**Background**
Owners of small gardens want the lawn kept short without walking behind a machine. We sell 18 V garden tools, and many of these owners already have our battery packs. We need a robotic lawn mower that runs on such a pack, inside a boundary wire, from April to October. We plan 40,000 a year.

**Goals**
- Cut a strip at least 160 mm wide.
- Let the owner set the cutting height without tools, at least from 25 to 50 mm.
- Climb a 30% slope.
- Mow for one hour on a charge.
- Notice an obstacle that it drives into, forwards, backwards or while turning.
- Stop at one push from above. The blades must stand still within 2 s of that push, or of the nose being lifted.
- Let one person carry it with one hand.

**Constraints**
- Shelter: it must fit our existing one, 650 mm deep, 400 mm wide and 310 mm high inside.
- Mass: at most 10 kg with battery.
- Battery: our slide-on pack, 18 V, 3 Ah, 118 x 76 x 61 mm, 0.6 kg. The owner takes it out without tools.
- Charging: our existing station, 21 V at 1.8 A. Its two sprung prongs are 38 mm apart and 124 mm above the lawn, and reach 60 mm into the nose.
- Weather: it stays outdoors in sun and rain; IP24.
- Safety: IEC 60335-2-107.
- Cost: it should sell for about 500 euros, which leaves about 170 euros for parts and assembly.
- Maker: a garden tool firm with its own press shop, machining, plastics moulding, welding, painting and assembly. Regular suppliers cast, forge, head, sinter, extrude, bend tube, wind springs, mould rubber and build motors and electronics.

# The design

## What the slope, the shelter and the station demand

The slope sizes the drive. At the 10 kg limit, 30% pulls back with 10 × 9.81 × 0.287 = 28 N. Rolling on grass, taken as a tenth of the weight, adds 9 N.

The shelter leaves 400 mm of width for wheels, cutter and a safe distance from blade to edge. The station fixes the height of the charging contacts, so the chassis must not rise or sink when the cutting height changes.

One hour from 54 Wh allows a mean of 54 W for everything.

## Four layout choices

| Question | Chosen | Alternative | Why it loses |
|---|---|---|---|
| Drive | two driven rear wheels, two front casters | four driven wheels | two more gearmotors, which the slope's torque doesn't need and the cost aim doesn't allow |
| Cutter | disc with three swinging blades | rigid bar | a stone's blow goes straight into the shaft; a hinged blade folds back |
| Cutting height | cutter moves in the chassis | whole chassis moves | it lifts up to 10 kg and takes the contacts off the station's prongs |
| Obstacles | whole shell floats | switches behind the bumper | each side needs its own |

The height is set by hand. A motor would add a drive, a bridge and a position sensor for something done a few times a season.

## Climbing without loading the gearbox

Tyres of 220 mm put the axle 110 mm high, so the motor sockets sit above a flat tub floor at 79 mm. At the mass limit each wheel needs 37 N × 0.11 m / 2 = 2.0 N m. The gearmotor gives 2.2 N m rated and 4.5 N m peak. With 3,200 rpm and 100:1 the mower runs at 0.37 m/s.

A wheel hung on the gearbox shaft would load the planets. Instead, a 12 mm spindle runs in two 6001 bearings, 14 mm between centres, in a separate flange. Take twice the weight limit, 196 N, on one wheel:

- The outer bearing sees 196 × 43.5 / 14 = 610 N, against a static rating of about 2.4 kN.
- The spindle's relief groove beside its collar, 11.5 mm in diameter, sees 196 × 26.6 / 149 = 35 MPa. Its notch may triple that to 105 MPa, against a fatigue strength of about 240 MPa.

Uphill the nose gets light, and the casters also sense lifting. I estimate the centre of mass 73 mm ahead of the axle and 133 mm high. At 8.5 kg and 30% the two casters then keep 83 × (73 × 0.958 − 133 × 0.287) / 283 = 9 N. A 0.5 kg steel bar in the nose supplies nearly half of that. It is dead mass, but cheap.

## Blades that cut 180 mm and stay away from feet

The blades pivot 63.6 mm from the disc's axis and cut a circle of about 180 mm. At 3,400 rpm the tips run at 32 m/s. Each 2.5 g blade pulls 0.0025 × 356² × 0.0726 = 23 N on its screw. The tips stay about 80 mm inside the side skirts' lower edge. Behind the disc, fifteen fins leave gaps of about 10 mm.

A 55 W motor drives the disc directly. It sits in a cup that slides on two 6 mm rods, with a rubber bellows between cup and tub.

## Forty millimetres of height in less than one turn

A single-start thread of the same 8 mm pitch would take five turns. Six starts give a 48 mm lead, so the knob covers 20 to 60 mm in 300°. So steep a thread may creep under vibration. The carriage, about 0.95 kg, turns it back with 9.3 N × 48 / 2π = 71 N mm. A curved spring washer gives 45 N × 0.2 × 14.5 mm = 130 N mm of friction, and the knob's O-ring adds some. Whether that holds against vibration and the bellows' pull has to be tested. One start is wider, so that nut and sleeve go together in one way only and the scale reads true.

## A shell that feels, and a stop that fails safe

Four rubber ball posts carry the shell and let it move 5 mm. A magnet under the nose passes over Hall sensors. Its boss meets a rubber ring after about 2 mm, which cushions the rest.

When the nose is lifted, the caster stems drop 8 mm and their magnets leave their sensors. Pressing the STOP paddle also takes a magnet away from its sensor, so a lost magnet or a broken lead means stop. The signal clears a hardware latch that brakes all three motors without the controller. The paddle also frees the lid over keypad and knob.

## Keeping rain from the electronics

Tub and deck close on a silicone gasket, squeezed from 3.75 to 3 mm. Radial O-rings seal the motor flanges, the battery port and the knob's shaft. The pack lies outside the sealed space, under a hood with a rubber cap, so changing it never opens the electronics.

## Materials and processes at 40,000 a year

This volume carries moulds for every large piece. Thermoforming the shell would need a cheaper tool, but its post seats, skirt tabs and hinge bosses would become separate glued pieces. Moulded in, they save that labour, and the cost aim decides for it.

| Pieces | Material | Process, and what it asks |
|---|---|---|
| Shell, tub, deck, console, paddle, combs, hood | ASA, for sunlight | injection moulding; draft, even walls, ribs |
| Bumper, skirts, caster wheels | PP, for knocks | injection moulding |
| Lid, hatch | PC | injection moulding; slides for the lid's arms and the hatch's grip |
| Motor flange, motor cup, disc, caster forks | PA6-GF30 | injection moulding; the flange's bearing seats are bored |
| Wheels, handle, blade shield | PP-GF30 | injection moulding; TPE tyres moulded over the wheels |
| Sleeve, hinge blocks, post sockets | acetal | injection moulding |
| Posts, bellows, battery cap | EPDM | rubber moulding |
| Blades | stainless 420 | stamped, hardened, ground |
| Caster stems and axles, blade screws | stainless 304 | cold headed, with rolled grooves and threads |
| Wheel spindles | stainless 303 | turned, flats milled, seats ground |
| Wheel hubs | sintered stainless | pressed with their hexagon and flats |
| Disc hub | aluminium 6061-T6 | turned, drilled and tapped |
| Nose weight | steel S235 | sawn from flat bar, drilled |

Gearmotors, cutter motor, pack, bearings, seals, switches, connectors and standard fasteners are bought.

## Leads, assembly and service

The cutter's leads have slack for its 40 mm of travel, and a drum wall keeps the others off the carriage. The leads between deck and tub are long enough to be plugged in with the deck held 120 mm up.

The tub takes the drives, casters, handle, charging contacts, weight and main board, then the cutter. The finished deck closes it, and knob and disc follow. The shell is built up separately and snaps on. The wheels go on last.

A blade is changed with one slotted screw from below. The pack slides out backwards once hatch and cap are open.

## Check against the brief

| Target | Verdict |
|---|---|
| Shelter 650 x 400 x 310 mm | met: 580 x 356 x 274 mm, plus 5 mm of float each way |
| 10 kg | met by estimate: 8.5 kg; to be weighed |
| Strip of 160 mm | met: 180 mm |
| Height 25 to 50 mm, no tools | met: 20 to 60 mm |
| 30% slope | motor torque met: 1.8 N m per wheel at 8.5 kg, 2.2 N m rated; grip to be tested, since 32 N of push on 71 N of rear load needs a coefficient of 0.45 |
| One hour | not shown: 54 Wh / 43 W = 1.3 h, but the 43 W is assumed, and at the motors' rated currents the pack lasts 3 / 5.7 = 0.53 h; the mean draw in grass has to be measured |
| Obstacles | missed at the flanks beside the rear posts, elsewhere to be tested; see below |
| Blades still in 2 s | to be tested: about 0.0004 kg m² × 356 / 2 = 0.07 N m of mean braking is needed, and shorted phases brake less as the disc slows |
| One-hand carrying | to be tested: a bar under the tail leaves 100 x 26 mm for the fingers, but it lies only 40 mm above the lawn, and the mower hangs nose down |
| Pack, out without tools | met: hatch, cap and the pack's latch all open by hand |
| Station | met: contacts 38 mm apart, each 22 mm wide, covering the prongs' height, and 52 mm behind the bumper's front, within their 60 mm reach |
| Boundary wire, April to October | to be tested: coils on the nose board are to read the wire; the gearmotors' life has to be asked of their maker |
| IP24, sun | to be tested |
| IEC 60335-2-107 | missed: the blades run on when the mower is lifted by its tail bar, see below; the rest to be tested |
| Cost | not costed; two driven wheels, the hand-set height and the moulded-in fixings serve it, but parts and assembly must be priced against the 170 euros before release |

Weak spots, all still open:

- Guide ribs keep the shell's rear from moving sideways, so a side push level with the rear posts is hardly felt. They must leave it side play, read by a second magnet and Hall sensor at the tail; the clearance to the wheels, and that of the hatch's arms to the battery hood, has to be worked out.
- There is no mechanical brake. Switched off on a slope, only the gearing would resist rolling. So the main board has a relay for each wheel motor, whose two break contacts short the phases when the power is off, so that the mower should only creep; it is then harder to push by hand. If it creeps too fast, the motors need spring-applied brakes. I allow 1 W for the two coils, which are on while it mows.
- Raised by its tail bar, the mower still stands on its casters, so the blades run on. A switch in the bar must clear the latch at the first pull; a tilt sensor would have to let the slope's 17° pass, and so come too late. A grip that gives way under the fingers, its seal against wet grass and a tight passage for its lead into the tub have to be worked out.
- Uphill the casters carry little, so a jerk could trip the lift sensors. Their signal needs a short delay, which comes off the blades' 2 s, or the nose more weight.

The model that follows has neither the free rear nor the switch in the bar yet, and both hold up its release. Next:

1. Build the switch into the bar and time the blades from a tail lift.
2. Free the shell's rear and push along both flanks.
3. Park the mower, switched off, on a 30% slope and measure how fast it creeps.

design.py (build123d, millimetres) builds the pieces and their assembly, and ends with product, the parts list, where each made piece names the folder of its shop programs. Its other words: bodies: what moves as one, the first standing still; joins: how the copies of a body hold; joints: a tree, each at 0 in the pose drawn; after: joints that move first; holds_by: the pair that keeps a setting, or hand, or load; lifted: off the floor for this move; stops: copies that meet at the end of a range; couples: gears, screws, belts and cables; rolls: how it runs on the floor; springs: their two ends; cables: drawn only; order: each copy with the way it comes from, and how far; show: about six seconds of the product at work; along: threaded on before the wire is fixed; slings: cloth or cord fast to two bodies; bends: pressed aside as the other moves; in_place: wound, tied or threaded where it sits; yearly: how many are made in a year; spec: the ratings, loads, sizes and flows of such a product; turn: leaves its place by turning; drives: what moves each axis; unit: two parts of one bought reducer or screw. Part 1 of 4:

FILE: design.py
"""Robotic lawn mower: two driven rear wheels, two casters, a disc with three swinging blades, a floating shell."""
import functools
import math
from bisect import bisect

from build123d import *

# x runs forward from the rear axle, y to the left, z up from the lawn. Large mouldings keep this origin.

# Running gear
AXLE_Z, TYRE_R, TYRE_IN, TYRE_OUT = 110, 110, 135, 167
TREAD_R, LUGS, RIM_R, RIM_BORE, RING_BORE = 103, 24, 99, 96, 89
WHEEL_CROWN, HUB_IN, HUB_OUT, RING_SEAT, RING_CATCH, COVER_FACE, TYRE_LIP = 144, 138, 150, 155, 159, 169, 97.4
STAR_ANGLE, STAR_ROOT, STAR_TIP, STAR_DEPTH = 50, 35, 12, 9
SOCKET_Y, SOCKET_BORE, FLANGE_T, GEAR_FACE, GEAR_BACK, MOTOR_BACK = 112, 53, 3.5, 100, 58, 10
FLANGE_SCREWS = [(a * 34, b * 22) for a in (-1, 1) for b in (-1, 1)]
GEAR_D, GEAR_PCD, GEAR_RATIO, SEAT_MOUTH = 36, 45.6, 100, GEAR_FACE + 1.1
COLLAR_OUT, DRIVE_AF, DRIVE_FLANGE_D, SEAT_PLAY = 135.5, 18, 30, 0.05
BEARING_D, SEAT_D, BEARING_W, BEARING_SEATS, SEAL_SEAT, HOUSING_END = 28, 27.95, 8, (103.5, 117.5), 126, 133.5
SPINDLE_D, COLLAR_D, TANG_D, TANG_AF, SEAT_AF, SPINDLE_IN, SPINDLE_OUT = 12, 15, 10, 7, 9, 93, 163
CASTER_X, CASTER_Y, CASTER_R, CASTER_W, TRAIL, CASTER_DROP = 305, 70, 35, 24, 22, 8
STEM_D, STEM_FOOT, FORK_TOP, TOWER_FOOT, TOWER_TOP, STEM_TOP = 7.8, 74, 88, 92, 124, 144

# Cutter, drawn at 40 mm
CUT_X, CUT_R, CUT_Z, CUT_TRAVEL = 120, 90, 40, 20
BLADE_L, BLADE_W, BLADE_T, BLADE_EYE, BLADE_HOLE, BLADE_BEVEL = 35, 18, 0.6, 9, 6.2, 20
PIVOT_R = CUT_R - BLADE_L + BLADE_EYE - 0.4
DISC_R, DISC_Z, DISC_T, HUB_PCD, HUB_R, HUB_FLANGE, HUB_H, RIB_H, DISC_GAP = 76, 41, 3, 26, 18, 6, 12, 3, 2
SHIELD_COLLAR_Z = DISC_Z + DISC_T + RIB_H + DISC_GAP
INSERT_D, INSERT_HOLE, INSERT_L, INSERT_MOUTH, ODD_START = 6.4, 6, 7, 1.8, 0.7
CUP_Z, CUP_TOP, CUP_R, CUTTER_D, CUTTER_H, CUTTER_PCD, SHIELD_PCD, NUT_PCD = 57, 158, 37.5, 52, 55, 38, 63, 83
LEAD, STARTS, SLEEVE_R, GROOVE, SLEEVE_Z, SLEEVE_TOP, STUD_Z, SPIGOT_D, SPIGOT_TOP = 48, 6, 34, 2, 141, 191, 166, 20, 213
ROD_Y, ROD_Z, ROD_L, DOME_R, DOME_Z, DOME_HOLE, BELLOWS_PCD, WASHER_ROOM = 52, 106, 90, 59, 104, 43, 111, 2.2
KNOB_R, KNOB_Z, KNOB_TOP, COLLAR_TOP, KNOB_LUG, KNOB_TURN = 27, 202, 226, 206, (22, 38), 360 * CUT_TRAVEL / LEAD

# Chassis
CHASSIS_WALL, FLOOR_Z, NOSE_FLOOR_Z, SPLIT_Z, DECK_Z, PANEL_Z, GUARD_Z, GUARD_PITCH = 3.5, 79, 95, 150, 168, 200, 48, 12
CHASSIS = [(-128, -82, 14), (-108, -102, 14), (310, -102, 16), (338, -74, 16), (338, 74, 16), (310, 102, 16), (-108, 102, 14), (-128, 82, 14)]
DECK_SCREWS = [(x, s * 111.5) for x in (-80, 70, 170, 280) for s in (-1, 1)] + [(x, s * 48) for x in (-137.5, 347.5) for s in (-1, 1)]
POSTS = [(x, s * 86, z) for x, z in ((-70, 198), (255, DECK_Z)) for s in (-1, 1)]
POST_H, BALL_R, POST_EARS, POST_COLLAR, FLOAT, FENCE_X, GUIDE_Y = 28, 8, 17, 2.5, 5, 316, 74.15
PEG_D, BUFFER_BORE, BUFFER_D, BUFFER_H = 14, 18.4, 32.2, 10
HANDLE_X, HANDLE_Y, HANDLE_Z, HANDLE_FOOT, HANDLE_WALL = -94, 62, 40, (18, 12), 3
HANDLE_SCREWS = [(HANDLE_X + a * 8, b * HANDLE_Y) for a in (-1, 1) for b in (-1, 1)]
KEY_Y, ROUND_KEY_X, SQUARE_KEY_X, LAMP_X, LAMP_Y = (-39, -13, 13, 39), 182, 207, 228, (-38, -19, 0, 19, 38)
KEY_D, KEY_W, KEY_L, LAMP_D, KEY_GAP = 18, 11, 18, 6, 0.3
MAT_T, KEY_WEB_W, KEY_WEB_T = 1.5, 3, 0.65
BOARD_T, MAIN_Z, NOSE_Z, KEYS_Z, SWITCH_H = 1.6, 96, 150, 186.6, 5.1
MAIN_BOARD, NOSE_BOARD, KEYS_BOARD = (-118, -26, -80, 80), (286, 326, -80, 80), (166, 238, -60, 60)
MAIN_SCREWS = [(x, y) for x in (-113, -31) for y in (-75, 75)] + [(-113, 0), (-31, -25), (-31, 25)]
PLUGS = {"right": (-35, -50), "cutter": (-35, 0), "left": (-35, 50), "battery": (-110, 55), "charger": (-110, 26), "keypad": (-112, -20), "nose": (-112, -48), "console": (-92, -73)}
NOSE_PLUG, KEYS_PLUG = (293, -22), (220, -26)
NOSE_SCREWS = [(x, y) for x in (291, 321) for y in (-55, 55)]
KEYS_SCREWS = [(x, y) for x in (171, 233) for y in (-55.5, 55.5)]
BAY_SCREWS = [(x, y) for x in (-112, -34) for y in (-35, 35)]
BAY_PORT, TERMINAL_Y, PLUG_AT, PLUG_TOP, VENT_AT, CHARGE_X, CHARGE_Y = -41, (-9, 0, 9), (-108, -60), 40, (15, 45), 322, 19
SWITCH_AT, SWITCH_D, SWITCH_L, SWITCH_STROKE, LIMITER_D = (-108, 60), 16, 24, 3, 7
HOOD_BACK, HOOD_FRONT, HOOD_TOP, HOOD_WALL, CAP_FRONT, CAP_LIP, CAP_WALL = -145, -11, 234.5, 2.2, -100, -128, 2
GRIP_X, GRIP_Z = -108, 178
HOOD_SCREWS = [(x, s * 49) for x in (-80, -32) for s in (-1, 1)]
CONTACT_T, CONTACT_W, CONTACT_FACE, CONTACT_TOP = 0.8, 22, 356, 136
WEIGHT_X, WEIGHT_L, WEIGHT_W, WEIGHT_T, WEIGHT_HOLE, WEIGHT_SCREW_Y = 266, 110, 40, 15, 9, 40
WEIGHT_SCREWS, WEIGHT_TOP = [(WEIGHT_X, s * WEIGHT_SCREW_Y) for s in (-1, 1)], NOSE_FLOOR_Z + CHASSIS_WALL + WEIGHT_T

# Shell. A row: x, crown, canopy seat (y, z), ridge, shoulder, two handles of the flank, top of the side band.
SHELL_WALL, SKIRT_WALL, CANOPY_WALL = 3, 3, 2.6
SHELL_ROWS = [
    (-185, 230, 77, 230, 93, 236, 113, 232, 124, 219, 142, 221, 170, 215),
    (-135, 236.5, 79, 236.5, 95, 242, 118, 238, 130, 226, 147, 229, 174, 222.5),
    (-60, 244.5, 81, 244.5, 96, 248.5, 125, 244, 136, 232, 152, 235, 176.5, 230),
    (0, 247, 81, 247, 96, 249.5, 127, 245, 138, 232, 154, 235, 177, 231),
    (45, 247, 80, 247, 95, 248, 128, 243, 139, 228, 154, 229, 177, 220),
    (80, 245.5, 78.5, 245.5, 93, 245, 128, 241, 140, 222, 153, 215, 176, 198),
    (105, 243.5, 77, 243.5, 91, 242, 127, 239, 142, 217, 156, 196, 174.5, 166),
    (130, 241, 75, 241, 89, 239, 126, 236, 144, 212, 161, 178, 172, 133),
    (160, 238, 72.5, 238, 86, 235, 124, 232, 143, 206, 160, 166, 169, 122),
    (220, 229, 66, 229, 79, 225, 119, 221, 137, 196, 155, 160, 163, 120),
    (270, 220.5, 60, 220.5, 73, 215.5, 114, 210.5, 131, 187, 148, 155, 157, 120),
    (290, 214, 58, 212.5, 71, 211.5, 112, 206, 128, 183, 145, 153, 154.5, 120),
    (335, 204, 55, 202.2, 68, 201, 107, 196, 122, 174, 138, 148, 148, 121),
    (381, 190, 52, 188.4, 65, 187.4, 101, 184, 114, 165, 128, 144, 139, 121),
    (420, 175, 50, 173.5, 62, 172.8, 95, 171, 106, 156, 119, 139, 130, 121)]
STATIONS = [*range(-185, 40, 25), *range(40, 176, 15), *range(195, 256, 20), 270, 285, 300, *range(320, 421, 20)]
SIDE_DRAFT, WAIST_Z, HIP_Z, BROW_Z, CHIN_X, ARCH_R = 1.5, 105, 177, 167, 343, 117
NOSE_X, NOSE_R, NOSE_LEAN, TAIL_X, TAIL_Z, TAIL_R, TAIL_LEAN = 400, 480, 22, -166, 100, 800, 9
TAIL_EDGE = [(58, TAIL_Z), (102, 167), (150, HIP_Z)]
CHEEK = ((381, 101, 184), (0.62, 0.77, 0.15))
WELL, WELL_Z = [(60, -64, 6), (248, -53, 6), (248, 53, 6), (60, 64, 6)], 203
SKIRT_Z, SKIRT_TUCK, SKIRT_SEAM, SKIRT_SCREW_Z, SKIRT_SCREW_X = 41, 3, 335, 95, (140, 228, 316)
BUMPER_SCREWS, BUMPER_PAD, REAR_SCREWS, REAR_PAD = [(s * 80, 150) for s in (-1, 1)], 372, [(s * 118, z) for z in (115, 160) for s in (-1, 1)], -129
TIE_Y, TIE_Z, SPRUE_X, SPRUE_Z = 128, 80, 54, 249.8
PROP_Y, PROP_Z, PROP_X = 63, 92, -138.5
BUMPER_TOP, BUMPER_BROW = [(170, 30), (170, 137), (71, BROW_Z - 0.3, 60)], 98.5  # seen from ahead; between the cheeks its edge is square to the wall
DRAIN_X, DRAIN_D = 258, 4
COMB_Z, COMB_TOP, COMB_SCREW_Y, COMB_PITCH, FRONT_COMB, REAR_COMB = 43, 57, 48, 16, (394, 86), (-158, 75)

# Canopy. A row: x, half the seat's width, shoulder (y, z).
CANOPY_ROWS = [(-185, 76, 52, 246), (-147, 78, 52, 252.5), (-60, 80, 53, 261.5), (0, 80, 53, 264), (45, 79, 52.5, 263.5),
               (114, 75.5, 51, 257), (184, 69, 50.5, 247), (258, 60.5, 50, 234.5), (290, 56, 48, 228.5)]
HATCH_SEAM, LID_SEAM, SEAM, LID_NOSE, LOUVRES, LOUVRE_X, LOUVRE_PITCH = -60, 45, 0.6, 271, 5, -68, 14.5
LID_PIVOT, HATCH_PIVOT, STOP_PIVOT = (283, 203), (-45, 256), (32, 236)
HATCH_ARM_R, HATCH_ARM_LEAN, CONSOLE_EASE = (15.3, 21.8), 3, 15.4
LID_OPEN, HATCH_OPEN, STOP_PRESS = 90, 80, 8
ARM_Y, ARM_T, LID_ARM_END, HATCH_ARM_END = 39.5, {LID_PIVOT: 7, HATCH_PIVOT: 5.6}, 245.4, 267
BLOCK_SCREWS, BLOCK_FOOT, PIN_SEAT, PIN_Y = [(a * 8.6, b * 33.5) for a in (-1, 1) for b in (-1, 1)], -5.5, 3.95, 28.5
KEEPER_Y, KEEPER_T, KEEPER_R = 61.3, 1.4, 5
SILL_Z, CATCH_Y = 119, 38
STOP_BACK, STOP_FRONT, STOP_W, STOP_TOP, STOP_FLOOR, RAMP_END, RAIN_X, RAIN_Y = -10, 36.5, 33, 274, 246, 60, -35, 3.5
PADDLE_RIM, PADDLE_RIB, STOP_SPRING_X, SENSOR_REACH, SENSOR_EAR = 257.3, 12.4, 6, 13, 5.5
PADDLE_HUB_D, PADDLE_HUB_END = 8, STOP_W + 1.2
STOP_MAGNET, STOP_SENSOR, LID_MAGNET, LID_SENSOR = (0, -31.1, 238.4), (0, -18.5, STOP_FLOOR - 2.5), (51, -44.5, 252), (35.4, -44.5, 258)
SENSOR_SCREWS = [(STOP_SENSOR[0], STOP_SENSOR[1] + SENSOR_REACH, STOP_SENSOR[2] - SENSOR_EAR), (LID_SENSOR[0] - SENSOR_REACH, LID_SENSOR[1], LID_SENSOR[2] - SENSOR_EAR)]
CONSOLE_SCREWS, CONSOLE_FOOT = [(x, s * 64) for x in (-28, 18) for s in (-1, 1)], 238

# Thread-forming screws: boss, pilot and clearance hole.
BOSS = {4.2: (8.4, 3.3, 4.6), 3.5: (7.2, 2.8, 3.9), 2.9: (6.2, 2.3, 3.2)}
# Inside corners of mouldings: between walls, at the roots of ribs and bosses, and in grooves.
COVE, CHASSIS_COVE, ROOT, SMALL_ROOT, GROOVE_COVE = 1.2, 1.8, 0.8, 0.6, 0.4
# Radial O-rings, 2 mm cord: the gland's length, and its lead-in after ISO 3601-2.
GLAND, KNOB_GLAND, LEAD_IN, LEAD_IN_ANGLE = 2.7, 3.3, 1.8, 19
SIDES = (-1, 1)
X_WAY = Plane(origin=(0, 0, 0), x_dir=(0, 1, 0), z_dir=(1, 0, 0))  # sketch (y, z), grows along x
Y_WAY = Plane(origin=(0, 0, 0), x_dir=(0, 0, 1), z_dir=(0, 1, 0))  # sketch (z, x), grows along y


def tan(degrees):
    return math.tan(math.radians(degrees))


def polar(r, degrees, about=(0, 0)):
    return about[0] + r * math.cos(math.radians(degrees)), about[1] + r * math.sin(math.radians(degrees))


def spots(pcd, count, first=0):
    return [polar(pcd / 2, first + k * 360 / count) for k in range(count)]


def rect(x0, x1, y0, y1, r=0):
    return [(x0, y0, r), (x1, y0, r), (x1, y1, r), (x0, y1, r)]


def bar(a, b, width):
    """The outline of a rib from a to b."""
    side = (Vector(b) - Vector(a)).normalized().cross(Vector(0, 0, width / 2))
    return [tuple(p)[:2] for p in (Vector(a) + side, Vector(b) + side, Vector(b) - side, Vector(a) - side)]


def mirrored(half):
    """A whole outline from its half at positive first coordinates."""
    return half + [(-p[0], *p[1:]) for p in half[::-1]]


def outline(points, z=0, grow=0):
    """A closed sketch through corners (u, v) or (u, v, radius), offset outward by grow."""
    if sum(a[0] * b[1] - a[1] * b[0] for a, b in zip(points, points[1:] + points[:1])) < 0:
        points = points[::-1]
    corners = []
    for a, p, b in zip(points[-1:] + points, points, points[1:] + points[:1]):
        u, v = Vector(p[0] - a[0], p[1] - a[1]).normalized(), Vector(b[0] - p[0], b[1] - p[1]).normalized()
        turn = math.atan2(u.cross(v).Z, u.dot(v))
        at = Vector(p[0], p[1], z) + Vector(u.Y + v.Y, -u.X - v.X) * (grow / (1 + u.dot(v)))
        if len(p) > 2 and p[2]:
            r = max(p[2] + math.copysign(1, turn) * grow, 0.3)
            run = r * math.tan(abs(turn) / 2)
            corners.append((at - u * run, at + (v - u).normalized() * r * (1 / math.cos(turn / 2) - 1), at + v * run))
        else:
            corners.append((at,))
    edges = []
    for this, following in zip(corners, corners[1:] + corners[:1]):
        if len(this) == 3:
            edges.append(Edge.make_three_point_arc(*this))
        edges.append(Edge.make_line(this[-1], following[0]))
    return Wire(edges)


def ruled(first, last):
    """A straight loft between two like sketches, with true planes for its flat sides."""
    faces = Solid.make_loft([first, last], ruled=True).faces()
    straight = lambda f: f.geom_type == GeomType.BSPLINE and f.is_planar
    return Solid(Shell([Face(Wire.make_polygon([e.position_at(0) for e in f.outer_wire().order_edges()])) if straight(f) else f for f in faces]))


def pad(points, z0, z1, draft=1.0, grow=0, on=None):
    """A sketch at z0, extruded to z1 and narrowing on the way by the draft."""
    if draft:
        solid = ruled(outline(points, z0, grow), outline(points, z1, grow - abs(z1 - z0) * tan(draft)))
    else:
        solid = Solid.extrude(Face(outline(points, z0, grow)), (0, 0, z1 - z0))
    return solid.transform_shape(on.reverse_transform) if on else solid


def across(points, y0, y1, draft=0, grow=0):
    """A side view (x, z), extruded from y0 to y1."""
    return pad([(p[1], p[0], *p[2:]) for p in points], y0, y1, draft, grow, Y_WAY)


def turned(profile, at=(0, 0), on=None):
    """A profile (r, z), revolved about the upright through at."""
    face = Face(outline(profile).transform_shape(Plane.XZ.reverse_transform))
    solid = Solid.revolve(face, 360, Axis.Z).transform_shape(Plane((*at[:2], 0)).reverse_transform)
    return solid.transform_shape(on.reverse_transform) if on else solid


def peg(at, d, z0, z1, draft=0.0, on=None):
    """A round feature of diameter d at z0, narrowing to z1 by the draft."""
    return turned([(0, z0), (d / 2, z0), (d / 2 - abs(z1 - z0) * tan(draft), z1), (0, z1)], at, on)


def tube(at, bore, d, z0, z1, draft=0.0, on=None):
    """A tube whose wall is as given at its free end z0 and thickens toward its root z1."""
    more = abs(z1 - z0) * tan(draft)
    return turned([(bore / 2, z0), (d / 2, z0), (d / 2 + more, z1), (bore / 2 - more, z1)], at, on)


def boss(at, size, mouth, root, on=None):
    return peg(at, BOSS[size][0], mouth, root, -0.7, on)


def pilot(at, size, mouth, floor, on=None):
    """The cored hole of a thread-forming screw, with its lead-in."""
    r, way = BOSS[size][1] / 2, math.copysign(1, floor - mouth)
    return turned([(0, mouth - way), (r + 0.5, mouth - way), (r + 0.5, mouth), (r, mouth + way * 0.5), (r - abs(floor - mouth) * tan(0.6), floor), (0, floor)], at, on)


def hole(at, size, z0, z1, on=None):
    return peg(at, BOSS[size][2], z0, z1, 0, on)


def carved(solid, faces, wall=0.0):
    """The solid, trimmed by planes (point, outward normal) that lie wall further in."""
    for point, normal in faces:
        solid = solid.split(Plane(Vector(point) - Vector(normal).normalized() * wall, z_dir=normal), Keep.BOTTOM)
    return solid


def inside_corners(solid, where=lambda at: True, hollow=False):
    """The edges along which two faces of a solid, or of a hollow, meet in a sharp inside corner; where picks among them by their middles."""
    first, found = {}, []
    for face in solid.faces():
        for edge in face.edges():
            other, at = first.setdefault(edge, face), edge @ 0.5
            if other is not face and where(at) and face.normal_at(at).cross(other.normal_at(at)).dot(edge % 0.5) * (1 if hollow else -1) > 0.6:
                found.append(edge)
    return found


def level(solid, *heights):
    """The edges that lie flat at these heights."""
    return solid.edges().filter_by(lambda e: any(all(abs((e @ t).Z - z) < 0.01 for t in (0, 0.5, 1)) for z in heights))


def gland(r, mouth, depth=LEAD_IN + GLAND, lead_in=LEAD_IN):
    """The wall of an O-ring's bore from its floor to past its mouth, with the lead-in, as (r, z)."""
    wide = r + lead_in * tan(LEAD_IN_ANGLE)
    return [(r - 0.03, mouth - depth, GROOVE_COVE), (r, mouth - lead_in, 2), (wide, mouth), (wide + tan(LEAD_IN_ANGLE), mouth + 1), (0, mouth + 1)]


def both(faces):
    """Planes on the left side, and their mirror images."""
    return faces + [((p[0], -p[1], p[2]), (n[0], -n[1], n[2])) for p, n in faces]


def bow(x, z, radius, lean=0.0, wall=0.0):
    """What lies behind a front that is curved in plan and leans back; a negative radius faces the tail."""
    way, r = math.copysign(1, radius), abs(radius) - wall / math.cos(math.radians(lean))
    return turned([(0, 0), (r + z * tan(lean), 0), (r + (z - 300) * tan(lean), 300), (0, 300)]).rotate(Axis.Z, 90 + 90 * way).translate((x - radius, 0, 0))


def row_at(rows, x):
    """The row at x, on curves that pass through the given rows and never overshoot them."""
    k = min(max(bisect([r[0] for r in rows], x) - 1, 0), len(rows) - 2)
    rate = lambda i, c: (rows[i + 1][c] - rows[i][c]) / (rows[i + 1][0] - rows[i][0])

    def slope(i, c):
        p, q = rate(max(i - 1, 0), c), rate(min(i, len(rows) - 2), c)
        return 2 * p * q / (p + q) if p * q > 0 else 0

    h = rows[k + 1][0] - rows[k][0]
    t = (x - rows[k][0]) / h
    return [(1 + 2 * t) * (1 - t) ** 2 * rows[k][c] + t * (1 - t) ** 2 * h * slope(k, c) + t * t * (3 - 2 * t) * rows[k + 1][c] + t * t * (t - 1) * h * slope(k + 1, c) for c in range(1, len(rows[0]))]


def inset(section, x, wall):
    """The half section at x, from its crown outward, moved in by a wall that is measured square to the skin."""
    here, ahead, behind = ([Vector(p) for p in section(x + step)] for step in (0, 4, -4))
    normals = [Vector(0, 1)] + [Vector(a.Y - b.Y, b.X - a.X).normalized() for a, b in zip(here, here[1:])]
    out = []
    for k, p in enumerate(here):
        m, n = (normals[0], normals[0]) if k == 0 else (normals[k], normals[min(k + 1, len(here) - 1)])
        drift = (ahead[k] - behind[k]).dot((m + n).normalized()) / 8
        out.append(p - (m + n) * (wall * math.hypot(1, drift) / (1 + m.dot(n))))
    return [(p.X, p.Y) for p in out]


def swept(section, stations, wall, flank=None):
    """A smooth loft through sections: an arched crown, straight facets, and a curved flank from the point numbered flank."""
    wires = []
    for x in stations:
        half = inset(section, x, wall)
        edges = [Edge.make_bezier((x, -half[1][0], half[1][1]), (x, 0, 2 * half[0][1] - half[1][1]), (x, *half[1]))]
        for s in SIDES:
            points, k = [(x, s * y, z) for y, z in half], 1
            while k < len(points) - 1:
                step = 3 if k == flank else 1
                edges.append(Edge.make_bezier(*points[k:k + step + 1]))
                k += step
        wires.append(Wire([*edges, Edge.make_bezier((x, -half[-1][0], half[-1][1]), (x, *half[-1]))]))
    return Solid.make_loft(wires)


# ---- Shell and skirts

def shell_section(x):
    crown, *r = row_at(SHELL_ROWS, x)
    points = list(zip(r[::2], r[1::2]))
    return [(0, crown), *points, (points[-1][0] + (points[-1][1] - 20) * tan(SIDE_DRAFT), 20)]


def waist(x, z=WAIST_Z):
    """Half the shell's width at its lower edge."""
    y, top = shell_section(x)[-2]
    return y + (top - z) * tan(SIDE_DRAFT)


def crown(x):
    return shell_section(x)[0][1]


@functools.cache
def tail(wall):
    """What lies ahead of the leaning tail and its round corners."""
    r, corner = TAIL_R - wall, 26 - wall
    end = math.degrees(math.asin(152 / (TAIL_R - 26)))
    centre = (TAIL_X + TAIL_R - (TAIL_Z - 10) * tan(TAIL_LEAN), 0)
    hub = polar(TAIL_R - 26, 180 - end, centre)
    a, m, b = (polar(corner, angle, hub) for angle in (180 - end, 145, 118))
    far = polar(60, 28, b)
    point = lambda p, s=1: (p[0], s * p[1], 10)
    edges = [Edge.make_three_point_arc(point(a, -1), point((centre[0] - r, 0)), point(a)), Edge.make_line(point((460, far[1])), point((460, far[1]), -1))]
    for s in SIDES:
        edges += [Edge.make_three_point_arc(point(a, s), point(m, s), point(b, s)), Edge.make_line(point(b, s), point(far, s)), Edge.make_line(point(far, s), point((460, far[1]), s))]
    return Solid.extrude(Face(Wire(edges)), (290 * tan(TAIL_LEAN), 0, 290))


@functools.cache
def shell_body(wall):
    """The shell's outer shape, or the room that lies a wall's thickness inside it."""
    ends = carved(tail(wall) & bow(NOSE_X, BROW_Z, NOSE_R, NOSE_LEAN, wall), both([CHEEK]), wall)
    return swept(shell_section, STATIONS, wall, flank=3) & ends


@functools.cache
def shell_underside(grow=0.0):
    """What lies under the shell's lower edge, wheel arches included."""
    side = [(-100, 0), (440, 0), (440, BROW_Z), (392, BROW_Z, 4), (CHIN_X, WAIST_Z, 14), (ARCH_R + 0.4, WAIST_Z), (ARCH_R - 0.8, AXLE_Z + 12), (0, HIP_Z), (-100, HIP_Z)]
    rear = mirrored([*TAIL_EDGE, (220, HIP_Z), (220, 0)])
    return across(side, -220, 220, grow=grow).fuse(pad(rear, -220, -90, 0, grow, X_WAY), peg((AXLE_Z, 0), 2 * (ARCH_R + grow), -220, 220, on=Y_WAY))


def hanger(at, facing, top, depth=10):
    """A ribbed tab that hangs from the shell and carries a skirt by a screw at this place."""
    channel = [(0, -8.4), (0, 8.4), (-depth, 8.4), (-depth, 7), (-2, 7), (-2, -7), (-depth, -7), (-depth, -8.4)]
    tab = pad(channel, -7, top - at[2], -0.55)
    return tab.fillet(ROOT, inside_corners(tab)).rotate(Axis.Z, facing).translate(at)


def rear_tab(z):
    """Back and front of a rear tab, which thickens upward."""
    more = (z - REAR_SCREWS[0][1] + 10) * tan(0.55)
    return REAR_PAD - more, REAR_PAD + 2 + more


def hanger_holes():
    """The closed holes in the tabs, by the way that they face: place, sketch plane and the level of the tab's face."""
    return {**{"+Y" if s > 0 else "-Y": [((SKIRT_SCREW_Z, x), Y_WAY, s * skirt_pad(x)) for x in SKIRT_SCREW_X] for s in SIDES},
            "+X": [(p, X_WAY, BUMPER_PAD) for p in BUMPER_SCREWS], "-X": [(p, X_WAY, REAR_PAD) for p in REAR_SCREWS]}


def skirt_pad(x):
    return round(waist(x)) - 14


def bay_window(grow=0.0):
    return [pad(rect(-70, 50, -54, 54, 4), 225, 270, -3, grow), pad(mirrored([(51, SILL_Z), (67, 180), (72.5, 270)]), -200, -62, 0, grow, X_WAY)]


def console_cups(grow=0.0):
    return [pad(rect(x - 6, x + 6, y - 5, y + 5, 4), CONSOLE_FOOT - grow, 255, -2, grow) for x, y in CONSOLE_SCREWS]


def arm_slots(grow=0.0):
    slot = lambda s, z, more: outline(rect(240.7 - more, 264.4 + more, s * (ARM_Y - 1.2 - more), s * (ARM_Y + ARM_T[LID_PIVOT] + 1.2 + more)), z, grow)
    return [ruled(slot(s, WELL_Z - 2, 0), slot(s, 240, 2)) for s in SIDES]


@functools.cache
def make_shell():
    hangers = [hanger((x, s * skirt_pad(x), SKIRT_SCREW_Z), 90 * s, 215) for x in SKIRT_SCREW_X for s in SIDES]
    hangers += [hanger((BUMPER_PAD, y, z), 0, 200) for y, z in BUMPER_SCREWS] + [hanger((REAR_PAD, y, z), 180, 245, 15) for y, z in REAR_SCREWS[:2]]
    hinge = [(LID_PIVOT[0] + x, y) for x, y in BLOCK_SCREWS]
    ears = [((x + s * POST_EARS, y), z + POST_H - 4) for x, y, z in POSTS for s in SIDES]
    room = shell_body(SHELL_WALL).solid()
    with BuildPart() as inside:
        add(hangers)
        add([boss(p, 3.5, LID_PIVOT[1] - 2.5, 230) for p in hinge] + [boss(p, 3.5, z, 255) for p, z in ears])
        add([tube((x, y), 2 * BALL_R + 0.8, 2 * BALL_R + 4.4, z + POST_H - 4, z + 56, 0.6) for x, y, z in POSTS])
        add([pad(bar((x, y - BALL_R - 1), (x, y + BALL_R + 1), 2), z + POST_H + BALL_R, z + 56, -0.6) for x, y, z in POSTS])
        add(turned([(5.05, DECK_Z + 3), (PEG_D / 2, DECK_Z + 3), (PEG_D / 2 + 0.7, 220), (4, 220), (4.4, DECK_Z + 8), (5, DECK_Z + 8)], (FENCE_X, 0)))  # holds the collision magnet and meets the buffer
        add([pad(bar(polar(6, a, (FENCE_X, 0)), polar(125, a, (FENCE_X, 0)), 1.4), DECK_Z + BUFFER_H + 3, 215, -0.55) for a in (-90, -40, 0, 40, 90)])  # they lead its load into nose and flanks
        add(pad(rect(LID_PIVOT[0] - KEEPER_R, LID_PIVOT[0] + KEEPER_R, KEEPER_Y, KEEPER_Y + KEEPER_T), LID_PIVOT[1] - KEEPER_R, 220, -0.55))  # keeps the lid's spring on its pin
        add(pad(WELL, WELL_Z, 260, -3, 2.4))
        add(console_cups(2.5))
        add(shell_body(SHELL_WALL / 2), mode=Mode.INTERSECT)
    with BuildPart() as part:
        add(shell_body(0))
        add(room.fillet(SHELL_WALL / 2, inside_corners(room, lambda at: at.Z > WAIST_Z, True)), mode=Mode.SUBTRACT)
        add(shell_underside(), mode=Mode.SUBTRACT)
        add(inside.part)
        fillet(inside_corners(part.part, lambda at: WELL[0][0] - 10 < at.X < DRAIN_X and abs(at.Y) < 70), COVE)  # round the keypad well
        fillet(inside_corners(part.part, lambda at: at.X > CONSOLE_SCREWS[0][0] - 12 and math.hypot(at.X - FENCE_X, at.Y) > PEG_D / 2 - 1), SMALL_ROOT)
        add([pad(WELL, WELL_Z - 1, 260, -3), *bay_window()], mode=Mode.SUBTRACT)
        add(arm_slots() + [peg((DRAIN_X, 0), DRAIN_D, crown(DRAIN_X) - 5, crown(DRAIN_X) + 2, -1)], mode=Mode.SUBTRACT)
        add([hole(p, 4.2, face - 4, face + 4, on) for group in hanger_holes().values() for p, on, face in group], mode=Mode.SUBTRACT)
        add(console_cups(), mode=Mode.SUBTRACT)
        add([hole(p, 3.5, 230, 240) for p in CONSOLE_SCREWS] + [pilot(p, 3.5, LID_PIVOT[1] - 2.5, crown(p[0]) - 4.4) for p in hinge]
            + [pilot(p, 3.5, z, shell_section(p[0])[2][1] - 5) for p, z in ears], mode=Mode.SUBTRACT)
        add(pad(rect(SPRUE_X - 2.5, SPRUE_X + 2.5, -2.5, 2.5), SPRUE_Z, crown(SPRUE_X) - 1, -3))  # takes the sprue
    return part.part


def side_wall(wall, z0, z1, x0=60, x1=350):
    """What lies inboard of the left skirt's face, or of a face that lies wall further in."""
    line = [(x, waist(max(x, 130)) + 0.1 * max(130 - x, 0) - 0.4 - wall - (WAIST_Z - z0) * tan(SKIRT_TUCK), z0) for x in (x0, 130, 180, 230, 280, x1)]
    return Solid.extrude(Face(Wire([Edge.make_spline(line), *Wire.make_polygon([line[-1], (x1, 60, z0), (x0, 60, z0), line[0]], close=False).edges()])), (0, (z1 - z0) * tan(SKIRT_TUCK), z1 - z0))


@functools.cache
def make_left_skirt():
    face = [(80, SKIRT_Z), (SKIRT_SEAM, SKIRT_Z), (SKIRT_SEAM, WAIST_Z - 0.3), (80, WAIST_Z - 0.3)]
    with BuildPart() as part:
        add(side_wall(0, 20, 120) - side_wall(SKIRT_WALL, 10, 130, 60, 350))
        add(across(face, 190, 100, 1), mode=Mode.INTERSECT)
        add(peg((AXLE_Z, 0), 2 * ARCH_R, 190, 100, -1, Y_WAY), mode=Mode.SUBTRACT)
        inner = side_wall(1, 20, 130)
        add([boss((SKIRT_SCREW_Z, x), 4.2, skirt_pad(x) + 0.1, 185, Y_WAY) & inner for x in SKIRT_SCREW_X])
        add(across([(SKIRT_SEAM - 3, TIE_Z - 8), (SKIRT_SEAM - 0.3, TIE_Z - 8), (SKIRT_SEAM - 0.3, TIE_Z + 8), (SKIRT_SEAM - 3, TIE_Z + 8)], TIE_Y - 6, 150, -0.55) & inner)
        add(pad([(TIE_Y - 7, TIE_Z - 2.6), (TIE_Y + 2.4, TIE_Z - 2.3, 2), (TIE_Y + 2.4, TIE_Z + 2.3, 2), (TIE_Y - 7, TIE_Z + 2.6)], SKIRT_SEAM - 6, SKIRT_SEAM + 2, 0, on=X_WAY), mode=Mode.SUBTRACT)
        guard = carved(pad([(99, 158), (101, 178, 5), (158, 175, 20), (194, 160), (194, 158)], SKIRT_Z + 1, SKIRT_Z + 8, 0), [((0, 178, SKIRT_Z + 4), (0, 0.04, 1)), ((0, 178, SKIRT_Z + 2), (0, 0.02, -1))])
        add(guard - side_wall(1.2, 20, 130))  # the finger guard beside the blades
        add([pilot((SKIRT_SCREW_Z, x), 4.2, skirt_pad(x) + 0.1, skirt_pad(x) + 11.5, Y_WAY) for x in SKIRT_SCREW_X], mode=Mode.SUBTRACT)
    return part.part


@functools.cache
def make_right_skirt():
    with BuildPart() as part:
        add(make_left_skirt().mirror(Plane.XZ))
    return part.part


def above(x, z, fall=0.04):
    return [((x, 0, z), (fall, 0, 1))]


def below(x, z, rise=0.04):
    return [((x, 0, z), (rise, 0, -1))]


@functools.cache
def bumper_body(wall):
    """The stepped bumper as a solid: face, cheeks, brows, upper ledge, port housing, lower ledge, flanks and wings."""
    stock = Solid.make_box(130, 320, 190, Plane((300, -160, 10)))
    side = both([((SKIRT_SEAM, waist(SKIRT_SEAM) - 0.4, WAIST_Z), (0.16, 1, -tan(SKIRT_TUCK)))])
    flat, flank = [((FRONT_COMB[0], 0, 0), (1, 0, 0))], both([((400, 75, 73), (0.3, 0.56, 0.78))]) + above(384, 79, 0.33)
    blocks = [
        ((386, 107, 0), side + both([((375, 96, 0), (0.81, 0.58, 0))])),
        ((387, 107, -10), side + both([((376, 97, 107), (0.8, 0.56, -0.19))]) + below(376, 100)),
        (None, side + both([((378, 96, 107), (0.89, 0.44, -0.25)), ((353, 143, 107), (0.5, 0.87, -0.2))]) + [((378, 0, 0), (1, 0, 0))] + above(355, 107) + below(355, 94, 0.1)),
        ((405, 150, 0), both([((399, 72, 0), (0.1, 1, 0))]) + above(391, 155, 0.3) + below(399, 140)),
        ((398, 125, -3), both([((392, 67, 0), (0.2, 1, 0))]) + above(391, 149) + below(394, 101, 0.45)),
        ((408, 75, 0), both([((400, 75, 0), (0.08, 1, 0))]) + above(384, 83, 0.33) + below(400, COMB_TOP + 1)),
        ((406, 60, 0), flank + below(400, COMB_TOP + 1)),
        (None, flank + flat + both([((394, 99, 0), (0.27, 1, 0))])),
        (None, side + flat + both([((360, 137, 0), (0.62, 0.78, 0)), ((393, 99, 0), (0.85, 0.53, 0))]) + above(360, 55, 0.1))]
    solids = [carved(stock & bow(*front[:2], NOSE_R, front[2], wall) if front else stock, faces, wall) for front, faces in blocks]
    port = ruled(outline(mirrored([(36, 114), (36, 133)]), 386 - wall, wall), outline(mirrored([(62, 107), (62, 136)]), 401, wall * 1.4))
    return solids[0].fuse(*solids[1:]).cut(port.transform_shape(X_WAY.reverse_transform)).clean()


def bumper_port(grow=0.0):
    return pad(mirrored([(33, 116, 2), (33, 131, 2)]), 390, 378, -1, grow, X_WAY)


def comb_screws():
    return [(s * COMB_SCREW_Y, (COMB_Z + COMB_TOP) / 2) for s in SIDES]


@functools.cache
def make_bumper():
    edge = [(SKIRT_SEAM, SKIRT_Z + 0.4), (420, SKIRT_Z - 0.6), (420, BROW_Z - 0.3), (392.4, BROW_Z - 0.6), (CHIN_X + 1.5, WAIST_Z + 1), (SKIRT_SEAM, WAIST_Z - 0.4)]
    screws = [(p, BUMPER_PAD + 0.1) for p in BUMPER_SCREWS] + [((s * TIE_Y, TIE_Z), SKIRT_SEAM) for s in SIDES]
    with BuildPart() as part:
        add(bumper_body(0))
        add(bumper_body(SKIRT_WALL), mode=Mode.SUBTRACT)
        add(across(edge, -170, 170).fuse(pad(rect(-BUMPER_BROW, BUMPER_BROW, 140, BROW_Z + 5), NOSE_X + 10, BUMPER_PAD, 1, on=X_WAY)), mode=Mode.INTERSECT)
        add(pad(mirrored(BUMPER_TOP), NOSE_X + 10, SKIRT_SEAM - 1, 1, on=X_WAY), mode=Mode.INTERSECT)
        add([boss(p, 4.2, x, 400, X_WAY) & bumper_body(1) for p, x in screws])
        add(bumper_port(), mode=Mode.SUBTRACT)
        add([pilot(p, 4.2, x, x + 12, X_WAY) for p, x in screws] + [hole(p, 3.5, 385, 396, X_WAY) for p in comb_screws()], mode=Mode.SUBTRACT)
    return part.part


@functools.cache
def rear_body(wall):
    """The rear skirt as a solid: face with bevelled corners, ledge and wings, and two dummy slots."""
    stock = Solid.make_box(110, 400, 180, Plane((-190, -200, 20)))
    side = both([((-110, 175.5, HIP_Z), (-0.07, 1, -tan(SKIRT_TUCK)))])
    corner = both([((-127, 171, 120), (-0.45, 0.89, -0.07)), ((-137, 160, 120), (-0.82, 0.57, -0.06))])
    blocks = [
        ((-155, 120, -1), side + corner),
        ((-172, 70, 0), both([((-168, 68, 0), (-0.35, 1, 0))]) + above(-157, 87, -0.6) + below(-170, COMB_TOP + 1, -0.04)),
        (None, [((REAR_COMB[0], 0, 0), (-1, 0, 0))] + both([((-158, 80, 0), (-0.1, 1, 0))]) + above(-160, 68, -0.1)),
        (None, [((-165, 0, 0), (-1, 0, 0))] + both([((-165, 86, 0), (-0.94, 0.34, 0)), ((-140, 153, 0), (-0.3, 1, 0))]) + above(-150, 75, -0.45) + below(-160, COMB_TOP + 1, -0.04))]
    solids = [carved(stock & bow(*front[:2], -TAIL_R, front[2], wall) if front else stock, faces, wall) for front, faces in blocks]
    slots = [pad(rect(s * 128, s * 141, 94, 122, 2), -150, -137 + wall, 4, wall, X_WAY) for s in SIDES]
    return solids[0].fuse(*solids[1:]).cut(*slots).clean()


def rear_edge(grow=0.0):
    """The rear skirt seen from behind."""
    top = [(y - 0.3, z - 0.4) for y, z in TAIL_EDGE]
    return pad(mirrored([(76, SKIRT_Z + 1), (95, 63.5), (150, 64.5), (200, 84), (200, HIP_Z - 0.4), *top[::-1]]), -190, -80, 0.6, grow, X_WAY)


@functools.cache
def make_rear_skirt():
    with BuildPart() as part:
        add(rear_body(0))
        props = [tube((s * PROP_Y, PROP_Z), 8, 11.6, PROP_X, -180, 0.6, X_WAY) for s in SIDES]  # they meet the tub when the float is used up
        add(rear_body(SKIRT_WALL).cut(*props, *[boss(p, 4.2, rear_tab(p[1])[0], -165, X_WAY) for p in REAR_SCREWS]), mode=Mode.SUBTRACT)
        add(rear_edge(0.4), mode=Mode.INTERSECT)
        add(peg((AXLE_Z, 0), 2 * ARCH_R, -200, 200, on=Y_WAY), mode=Mode.SUBTRACT)
        add([pilot(p, 4.2, rear_tab(p[1])[0], REAR_PAD - 14.6, X_WAY) for p in REAR_SCREWS] + [hole(p, 3.5, REAR_COMB[0] - 2, REAR_COMB[0] + 5, X_WAY) for p in comb_screws()], mode=Mode.SUBTRACT)
    return part.part


def comb(half, radius):
    """A toothed strip that parts the grass; its back is at x = 0."""
    front = lambda wall: bow(12, 0, radius, 0, wall)
    face = rect(-half, half, COMB_Z, COMB_TOP, 3)
    teeth = [(k - 0.5) * COMB_PITCH for k in range(1 - int(half / COMB_PITCH), 1 + int(half / COMB_PITCH))]
    with BuildPart() as part:
        add(pad(face, 0, 20, 2, on=X_WAY) & front(0))
        add([pad(rect(y - 1.8, y + 1.8, COMB_Z + 1, COMB_TOP - 1), 3, 20, 2, on=X_WAY) & front(-2.2) for y in teeth])
        add(pad(face, -1, 20, 2, -2, X_WAY) & front(2.2), mode=Mode.SUBTRACT)
        fillet(inside_corners(part.part), SMALL_ROOT)
        add([boss(p, 3.5, 0, 14, X_WAY) & front(1) for p in comb_screws()])
        add([pilot(p, 3.5, 0, 8, X_WAY) for p in comb_screws()], mode=Mode.SUBTRACT)
    return part.part


@functools.cache
def make_front_comb():
    return comb(FRONT_COMB[1], NOSE_R)


@functools.cache
def make_rear_comb():
    return comb(REAR_COMB[1], TAIL_R)


# ---- Canopy: lid, console, hatch and STOP paddle

def canopy_section(x):
    seat, y, z = row_at(CANOPY_ROWS, x)
    base = row_at(SHELL_ROWS, min(x, 270))[2] - 0.17 * max(x - 270, 0)
    return [(0, z + 1.6), (y - 8, z + 1), (y, z), (seat, base + 2), (seat + 0.5, base - 10)]


@functools.cache
def canopy_body(wall):
    return swept(canopy_section, range(-185, 291, 25), wall)


@functools.cache
def canopy_seat(gap=0.2):
    """What lies under the canopy's rim."""
    line = [(x, -100, row_at(SHELL_ROWS, min(x, 270))[2] - 0.17 * max(x - 270, 0) + gap) for x in range(-185, 296, 20)]
    return Solid.extrude(Face(Wire([Edge.make_spline(line), *Wire.make_polygon([line[-1], (295, -100, 90), (-185, -100, 90), line[0]], close=False).edges()])), (0, 200, 0))


def canopy_top(x):
    return canopy_section(x)[0][1]


def arm_blade(pivot, side, grow=0.0):
    """The slab that an arm is cut from, thinning downward."""
    return pad(rect(pivot[0] - 60, pivot[0] + 60, side * ARM_Y, side * (ARM_Y + ARM_T[pivot])), pivot[1] + 45, pivot[1] - 45, 0.6, 45 * tan(0.6) + grow)


def hinge_arm(pivot, radii, roots, last, side, back=-0.7):
    """A curved arm round the pivot with its spoke and knuckle; from the angles in roots its two edges run straight up, the inner one leaning back by so many degrees."""
    point = lambda r, angle: Vector(*polar(r, angle, pivot)[::-1])
    edges = [Edge.make_three_point_arc(*(point(r, a) for a in (root, (root + last) / 2, last))) for r, root in zip(radii, roots)]
    tops = [Vector(pivot[1] + 42, (edge @ 0).Y - (pivot[1] + 42 - (edge @ 0).X) * tan(lean)) for edge, lean in zip(edges, (back, 0.7))]
    ends = Wire.make_polygon([edges[0] @ 0, *tops, edges[1] @ 0], close=False).edges()
    face = Face(Wire([*edges, *ends, Edge.make_line(edges[0] @ 1, edges[1] @ 1)]))
    face = face.fuse(Face(outline(bar(tuple(point(0, 0))[:2], tuple(point(radii[0] + 2, last - 8))[:2], 7.2))), Face(Wire.make_circle(3.65, Plane(point(0, 0))))).clean()
    return Solid.extrude(face.faces()[0].translate((0, 0, -60)), (0, 0, 120)).transform_shape(Y_WAY.reverse_transform) & arm_blade(pivot, side)


def arm_channel(side):
    """The groove that cores out a lid's arm from outside."""
    floor, mouth = side * (ARM_Y + 3), side * (ARM_Y + 9)
    groove = turned([(28.7, floor, ROOT), (31, floor, ROOT), (31.2, mouth), (28.5, mouth)], LID_PIVOT[::-1], Y_WAY)
    return groove & across([LID_PIVOT, *[polar(45, a, LID_PIVOT) for a in (147, 190, 224)]], side * ARM_Y, side * 60, -2)


def arm_pocket(side, grow=0.0):
    """The hollow that cores out an arm's root from behind, between its two stays."""
    y = side * (ARM_Y + ARM_T[LID_PIVOT] / 2)
    return pad(rect(y - 1.2, y + 1.2, 222.8, 230), 260, 250, -1, grow, X_WAY)


@functools.cache
def lid_body(wall):
    lean, r = 28, 250
    ends = carved(bow(LID_NOSE, 221, r, lean, wall), both([((262, 59.5, 221), (0.62, 0.62, 0.48))]), wall)
    ramp = pad(rect(STOP_FRONT + 1, RAMP_END, -STOP_W - 1, STOP_W + 1), 254 - wall, 275, 2, -wall)
    return (canopy_body(wall) & ends).fuse(carved(ramp, above(STOP_FRONT + 1, 268.2, 0.13), wall))

@functools.cache
def make_lid():
    plan = mirrored([(100, 300), (100, LID_SEAM + SEAM), (STOP_W + 1.2, LID_SEAM + SEAM), (STOP_W + 1.2, STOP_FRONT + 0.9)])
    room = lid_body(CANOPY_WALL).solid()
    with BuildPart() as part:
        add(lid_body(0))
        add(room.fillet(COVE, inside_corners(room, lambda at: at.X > LID_SEAM and at.Z > LID_PIVOT[1] + 10, True)), mode=Mode.SUBTRACT)
        add(canopy_seat(), mode=Mode.SUBTRACT)
        add(pad([(x, y) for y, x in plan], 200, 290, 0.6, 0.6), mode=Mode.INTERSECT)
        add(across([(STOP_FRONT - 2, 257), (STOP_FRONT - 2, 256.2), (STOP_FRONT + 0.6, 254), (STOP_FRONT + 3.4, 254), (STOP_FRONT + 3.4, 264), (STOP_FRONT + 0.9, 264), (STOP_FRONT + 0.8, 257)], -20, 20) & pad(rect(30, 45, -12.5, 12.5), 264, 254, 3))  # the tongue that the paddle holds
        add([hinge_arm(LID_PIVOT, (26, 33.7), (132, 143), LID_ARM_END, s) & lid_body(1).fuse(canopy_seat(-4)) for s in SIDES])
        stay = carved(pad([(220, -0.75), (259, -1.15), (259, 1.15), (220, 0.75)], 244, 222, 0.55), [((257, 0, 223.5), (-0.44, 0, -1))])
        add([stay.translate((0, s * (ARM_Y + y))) & lid_body(1) for s in SIDES for y in (1, ARM_T[LID_PIVOT] - 1)])  # they spread the arm's root
        foot = LID_MAGNET[2]
        add(turned([(3.08, foot), (4.5, foot), (4.65, 262.6), (2.6, 262.6), (2.7, foot + 3), (3.08, foot + 3)], LID_MAGNET))  # holds the magnet that tells that the lid is shut
        add([cut(s) for cut in (arm_channel, arm_pocket) for s in SIDES] + [peg(LID_PIVOT[::-1], 4.25, -60, 60, on=Y_WAY)], mode=Mode.SUBTRACT)
    return part.part


def paddle_well(grow=0.0, floor=STOP_FLOOR):
    return pad(rect(STOP_BACK - 6, 60, -STOP_W - 1.5, STOP_W + 1.5, 5), floor, 270, -1.5, grow)


def rain_dish(grow=0.0, sink=1.5):
    return pad(rect(RAIN_X - 7, RAIN_X + 7, -10, 10, 6.5), canopy_top(RAIN_X) - sink, 270, -20, grow)


@functools.cache
def make_console():
    hinge = [(HATCH_PIVOT[0] + x, y) for x, y in BLOCK_SCREWS]
    x, z = STOP_PIVOT
    lug = [(x - 8, STOP_FLOOR - 2), (x - 4.5, z - 4.5, 3), (x + 4.5, z - 4.5, 3), (x + 8, STOP_FLOOR - 2)]
    with BuildPart() as part:
        add(canopy_body(0))
        add(canopy_body(CANOPY_WALL).cut(paddle_well(2.4, STOP_FLOOR - 2.5), rain_dish(1, 4.1)), mode=Mode.SUBTRACT)
        add(canopy_seat(0.1) - paddle_well(2.4, STOP_FLOOR - 2.5), mode=Mode.SUBTRACT)
        add(pad(rect(HATCH_SEAM + SEAM, LID_SEAM - SEAM, -100, 100), 220, 280, 0.6, 0.4), mode=Mode.INTERSECT)
        posts = [boss(p, 3.5, CONSOLE_FOOT, 270) for p in CONSOLE_SCREWS] + [boss(p, 3.5, HATCH_PIVOT[1] - 2.5, 270) for p in hinge]
        posts.append(pad(rect(RAIN_X - 3.5, RAIN_X + 3.5, -7, 7, 3), canopy_top(RAIN_X) - 6, canopy_top(RAIN_X) - 3, -1))
        add([p & canopy_body(1.3) for p in posts])
        add(paddle_well(), mode=Mode.SUBTRACT)
        fillet(inside_corners(part.part, lambda at: abs(at.Y) < 72), COVE)
        add([across(lug, -50, 50) & pad(rect(0, 60, s * (STOP_W + 1.5), s * (STOP_W + 3.85)), STOP_FLOOR - 1, 220, 0.6) for s in SIDES])
        add([rain_dish(), pad(rect(22, 60, -STOP_W - 1.5, STOP_W + 1.5), STOP_FLOOR - 3, STOP_FLOOR + 2, 0)], mode=Mode.SUBTRACT)
        add([boss(p, 2.9, p[2], p[2] + rise) for p, rise in zip(SENSOR_SCREWS, (7, 10.4))] + [peg((STOP_SPRING_X, 0), 6, STOP_FLOOR - 1, STOP_FLOOR + 2.5, 2)]
            + [pad(bar((STOP_SENSOR[0] + s * 8, STOP_SENSOR[1] - 5), (STOP_SENSOR[0] + s * 8, STOP_SENSOR[1] + 5), 1.6), STOP_FLOOR - 1, STOP_FLOOR - 4.5, 1) for s in SIDES])
        up = polar(1, 90 + STOP_PRESS)
        pressed = ((x + up[0] * (PADDLE_RIM - z), 0, z + up[1] * (PADDLE_RIM - z)), (up[0], 0, up[1]))
        add([carved(pad(rect(k - 1, k + 1, s * (STOP_W - 4), s * (STOP_W + 2.5)), STOP_FLOOR - 1, PADDLE_RIM, 1), [pressed]) for k in (-8, 0) for s in SIDES])  # the pressed paddle lands on these
        add([pilot(p, 3.5, CONSOLE_FOOT, 254) for p in CONSOLE_SCREWS] + [pilot(p, 3.5, HATCH_PIVOT[1] - 2.5, 261.4) for p in hinge]
            + [pilot(p, 2.9, p[2], p[2] + 7.1) for p in SENSOR_SCREWS] + [peg((z, x), PIN_SEAT, -45, 45, on=Y_WAY)]
            + [peg((RAIN_X, s * RAIN_Y), 2.45, 250, 270) for s in SIDES], mode=Mode.SUBTRACT)
        eased = lambda y0, y1, r: pad(rect(HATCH_SEAM - 1, HATCH_SEAM + 3, y0, y1), HATCH_PIVOT[1], 270, 0) - peg(HATCH_PIVOT[::-1], 2 * r, -61, 61, on=Y_WAY)
        add(eased(-60, 60, CONSOLE_EASE), mode=Mode.SUBTRACT)  # the rear edge is eased for the hatch, and a little more for its arms
        add([eased(s * (ARM_Y - 0.8), s * (ARM_Y + ARM_T[HATCH_PIVOT] + 0.8), HATCH_ARM_R[0] - 0.4) for s in SIDES], mode=Mode.SUBTRACT)
    return part.part


def louvres(wall):
    """Five shallow steps across the hatch."""
    xs = [LOUVRE_X - k * LOUVRE_PITCH for k in range(LOUVRES + 1)]
    steps = [p for a, b in zip(xs, xs[1:]) for p in ((a - 0.8, canopy_top(a) - 3.8, ROOT + wall / 2), (b, canopy_top(b) - 1, ROOT * (wall == CANOPY_WALL and b > xs[-1])))]
    profile = [(LOUVRE_X + wall, 275), *((x + wall * 0.8, z - wall, r) for x, z, r in steps), (xs[-1] - 2.5, 256), (xs[-1] - 2.5, 275)]
    return carved(across(profile, -60, 60), both([((0, 44, 258), (0, 1, -0.1))]), -wall)


def hatch_back(proud):
    """What lies ahead of the hatch's back, which follows the tail and stands proud of it."""
    up, r = Vector(polar(1, 90 - TAIL_LEAN)), TAIL_R + proud
    axis = Vector(up.X, 0, up.Y)
    return Solid.make_cylinder(r, 600, Plane(Vector(TAIL_X + TAIL_R * up.Y, 0, TAIL_Z - TAIL_R * up.X) - axis * 200, x_dir=(0, 1, 0), z_dir=axis))


def hatch_panel(grow=0.0):
    return pad(mirrored([(20, 124), (27, 114), (56, 114, 4), (72, 180), (77, 237)]), -135, -190, 0, grow, X_WAY)


@functools.cache
def make_hatch():
    lip = carved(pad(rect(-40, 40, 239.2, 243, 1.5), -145, -157, 1, on=X_WAY), above(-147, 243, -0.15))
    room = (canopy_body(CANOPY_WALL) & hatch_back(0.3)).solid()
    room = room.fillet(COVE, room.faces().sort_by(Axis.X)[0].edges().sort_by(Axis.Z)[1:])
    with BuildPart() as part:
        add(canopy_body(0))
        add(canopy_seat(), mode=Mode.SUBTRACT)
        add(hatch_panel() - hatch_back(0.3))
        add(hatch_back(0.3 + CANOPY_WALL), mode=Mode.INTERSECT)
        add(room.cut(louvres(CANOPY_WALL)), mode=Mode.SUBTRACT)
        add(louvres(0), mode=Mode.SUBTRACT)
        add(pad(rect(HATCH_SEAM - SEAM, 300, -100, 100), 200, 280, -0.6, -0.6), mode=Mode.SUBTRACT)
        add(lip - hatch_back(1.5))
        fillet(inside_corners(part.part, lambda at: at.X < -144 and abs(at.Y) < 41 or at.X > LOUVRE_X and abs(at.Y) < 1), ROOT)
        sill = TAIL_X + (SILL_Z - TAIL_Z) * tan(TAIL_LEAN) + CATCH_Y ** 2 / (2 * TAIL_R) + SHELL_WALL + 0.3
        catch = [(sill - 6, SILL_Z + 0.4), (sill, SILL_Z + 0.4), (sill, SILL_Z - 1.5), (sill + 1, SILL_Z - 1.5), (sill + 2.6, SILL_Z + 0.4), (sill + 3.2, 185), (sill - 6, 185)]
        add([across(catch, -50, 50) & pad(rect(-170, -150, s * CATCH_Y - 1.2, s * CATCH_Y + 1.2), SILL_Z - 2, 185, -0.55) & hatch_back(1.5) for s in SIDES])  # they click in behind the sill of the shell's window
        add([hinge_arm(HATCH_PIVOT, HATCH_ARM_R, (180 + HATCH_ARM_LEAN, 180), HATCH_ARM_END, s, HATCH_ARM_LEAN) & pad(rect(-70, 0, -60, 60), 200, HATCH_PIVOT[1] + 4.9, 0) for s in SIDES])
        add(peg(HATCH_PIVOT[::-1], 4.25, -60, 60, on=Y_WAY), mode=Mode.SUBTRACT)
    return part.part


@functools.cache
def paddle_body(wall):
    block = pad(rect(STOP_BACK - 3, STOP_FRONT, -STOP_W, STOP_W), 250 - wall, 280, 2, -wall) & bow(STOP_BACK, 263, -170, 24, wall)
    return carved(block, above(16, STOP_TOP - 0.8, 0.05) + above(16, STOP_TOP - 0.8, 0.27) + both([((0, STOP_W - 0.6, 266), (0, 1, 0.22))]), wall)


def leg_blade(side, outer):
    """The slab that a leg of the paddle is cut from, thinning downward."""
    return pad(rect(-7, 42, side * (STOP_W - 3.5), side * outer), 280, 220, 0.6)


@functools.cache
def make_stop_paddle():
    x, z = STOP_PIVOT
    toe, back = STOP_FLOOR - 2.6, STOP_MAGNET[0] - 4.8
    toes = {1: [(14, toe), (14, STOP_FLOOR - 6)], -1: [(back, toe, 3), (back, toe - 10, 3)]}  # the long one carries the magnet, which leaves its sensor when STOP is pressed
    leg = lambda s: [(toes[s][0][0] - 0.4, 276), (toes[s][0][0] - 0.2, PADDLE_RIM), (23.3, PADDLE_RIM), (24.2, toe), *toes[s], (x - 3, z - 4.5, 3), (x + 4.25, z - 4.5, 3), (x + 3.9, PADDLE_RIM), (x + 3.6, 276)]
    with BuildPart() as part:
        add(paddle_body(0))
        room = carved(paddle_body(2.2), both([((0, STOP_W - 2.8, PADDLE_RIM), (0, 1, 0.1))]))
        add(room.cut(tube((STOP_SPRING_X, 0), 3.2, 6, 267.5, 280, 1), pad(bar((PADDLE_RIB, -40), (PADDLE_RIB, 40), 1.3), 262, 280, -0.6)), mode=Mode.SUBTRACT)
        add(pad(rect(-30, 50, -40, 40), 240, PADDLE_RIM, 0), mode=Mode.SUBTRACT)
        fillet(inside_corners(part.part, lambda at: math.hypot(at.X - STOP_SPRING_X, at.Y) > STOP_COIL_D / 2), COVE)
        add([across(leg(s), -40, 40) & leg_blade(s, STOP_W - 0.3) & paddle_body(1).fuse(pad(rect(-8, 50, -40, 40), 220, PADDLE_RIM + 1, 0)) for s in SIDES])
        add([peg((z, x), PADDLE_HUB_D, s * (STOP_W - 2), s * PADDLE_HUB_END, 2, Y_WAY) for s in SIDES])  # they run between the console's lugs and keep the magnet at its gap
        add([peg((z, x), 4.25, -45, 45, on=Y_WAY), peg(STOP_MAGNET[::-2], 5.16, -45, 0, on=Y_WAY)], mode=Mode.SUBTRACT)
    return part.part


# ---- Drive wheels. Their z runs outward from the mower's middle.

def flats(d, af, z0, z1, at=(0, 0)):
    return peg(at, d, z0, z1) & pad(rect(at[0] - af / 2, at[0] + af / 2, at[1] - d, at[1] + d), z0, z1, 0)


def hexagon(across_flats, r=1.5):
    return [(*polar(across_flats / math.sqrt(3), 60 * k), r) for k in range(6)]


def rim_face():
    """The rim's outside, crowned so that the tyre is keyed on it."""
    return [(RIM_R - 0.25, TYRE_IN + 1.5), (RIM_R, WHEEL_CROWN), (RIM_R - 0.45, TYRE_OUT - 1)]


def six_of(profile, z0, z1):
    """Short arcs of a turned profile, between the wheel's ribs."""
    arc = turned(profile) & pad(rect(85, 105, -7, 7), z0, z1, 3, (RING_CATCH - z0) * tan(3))
    return [arc.rotate(Axis.Z, 15 + 60 * k) for k in range(6)]


def wheel_windows():
    """The room under the catches that hold the ring."""
    foot = TYRE_IN - 1
    return six_of([(RIM_BORE - 3.6, foot), (RIM_BORE + 1, foot), (RIM_BORE + 0.7, RING_CATCH), (RIM_BORE - 2.2, RING_CATCH)], foot - 1, RING_CATCH + 1)
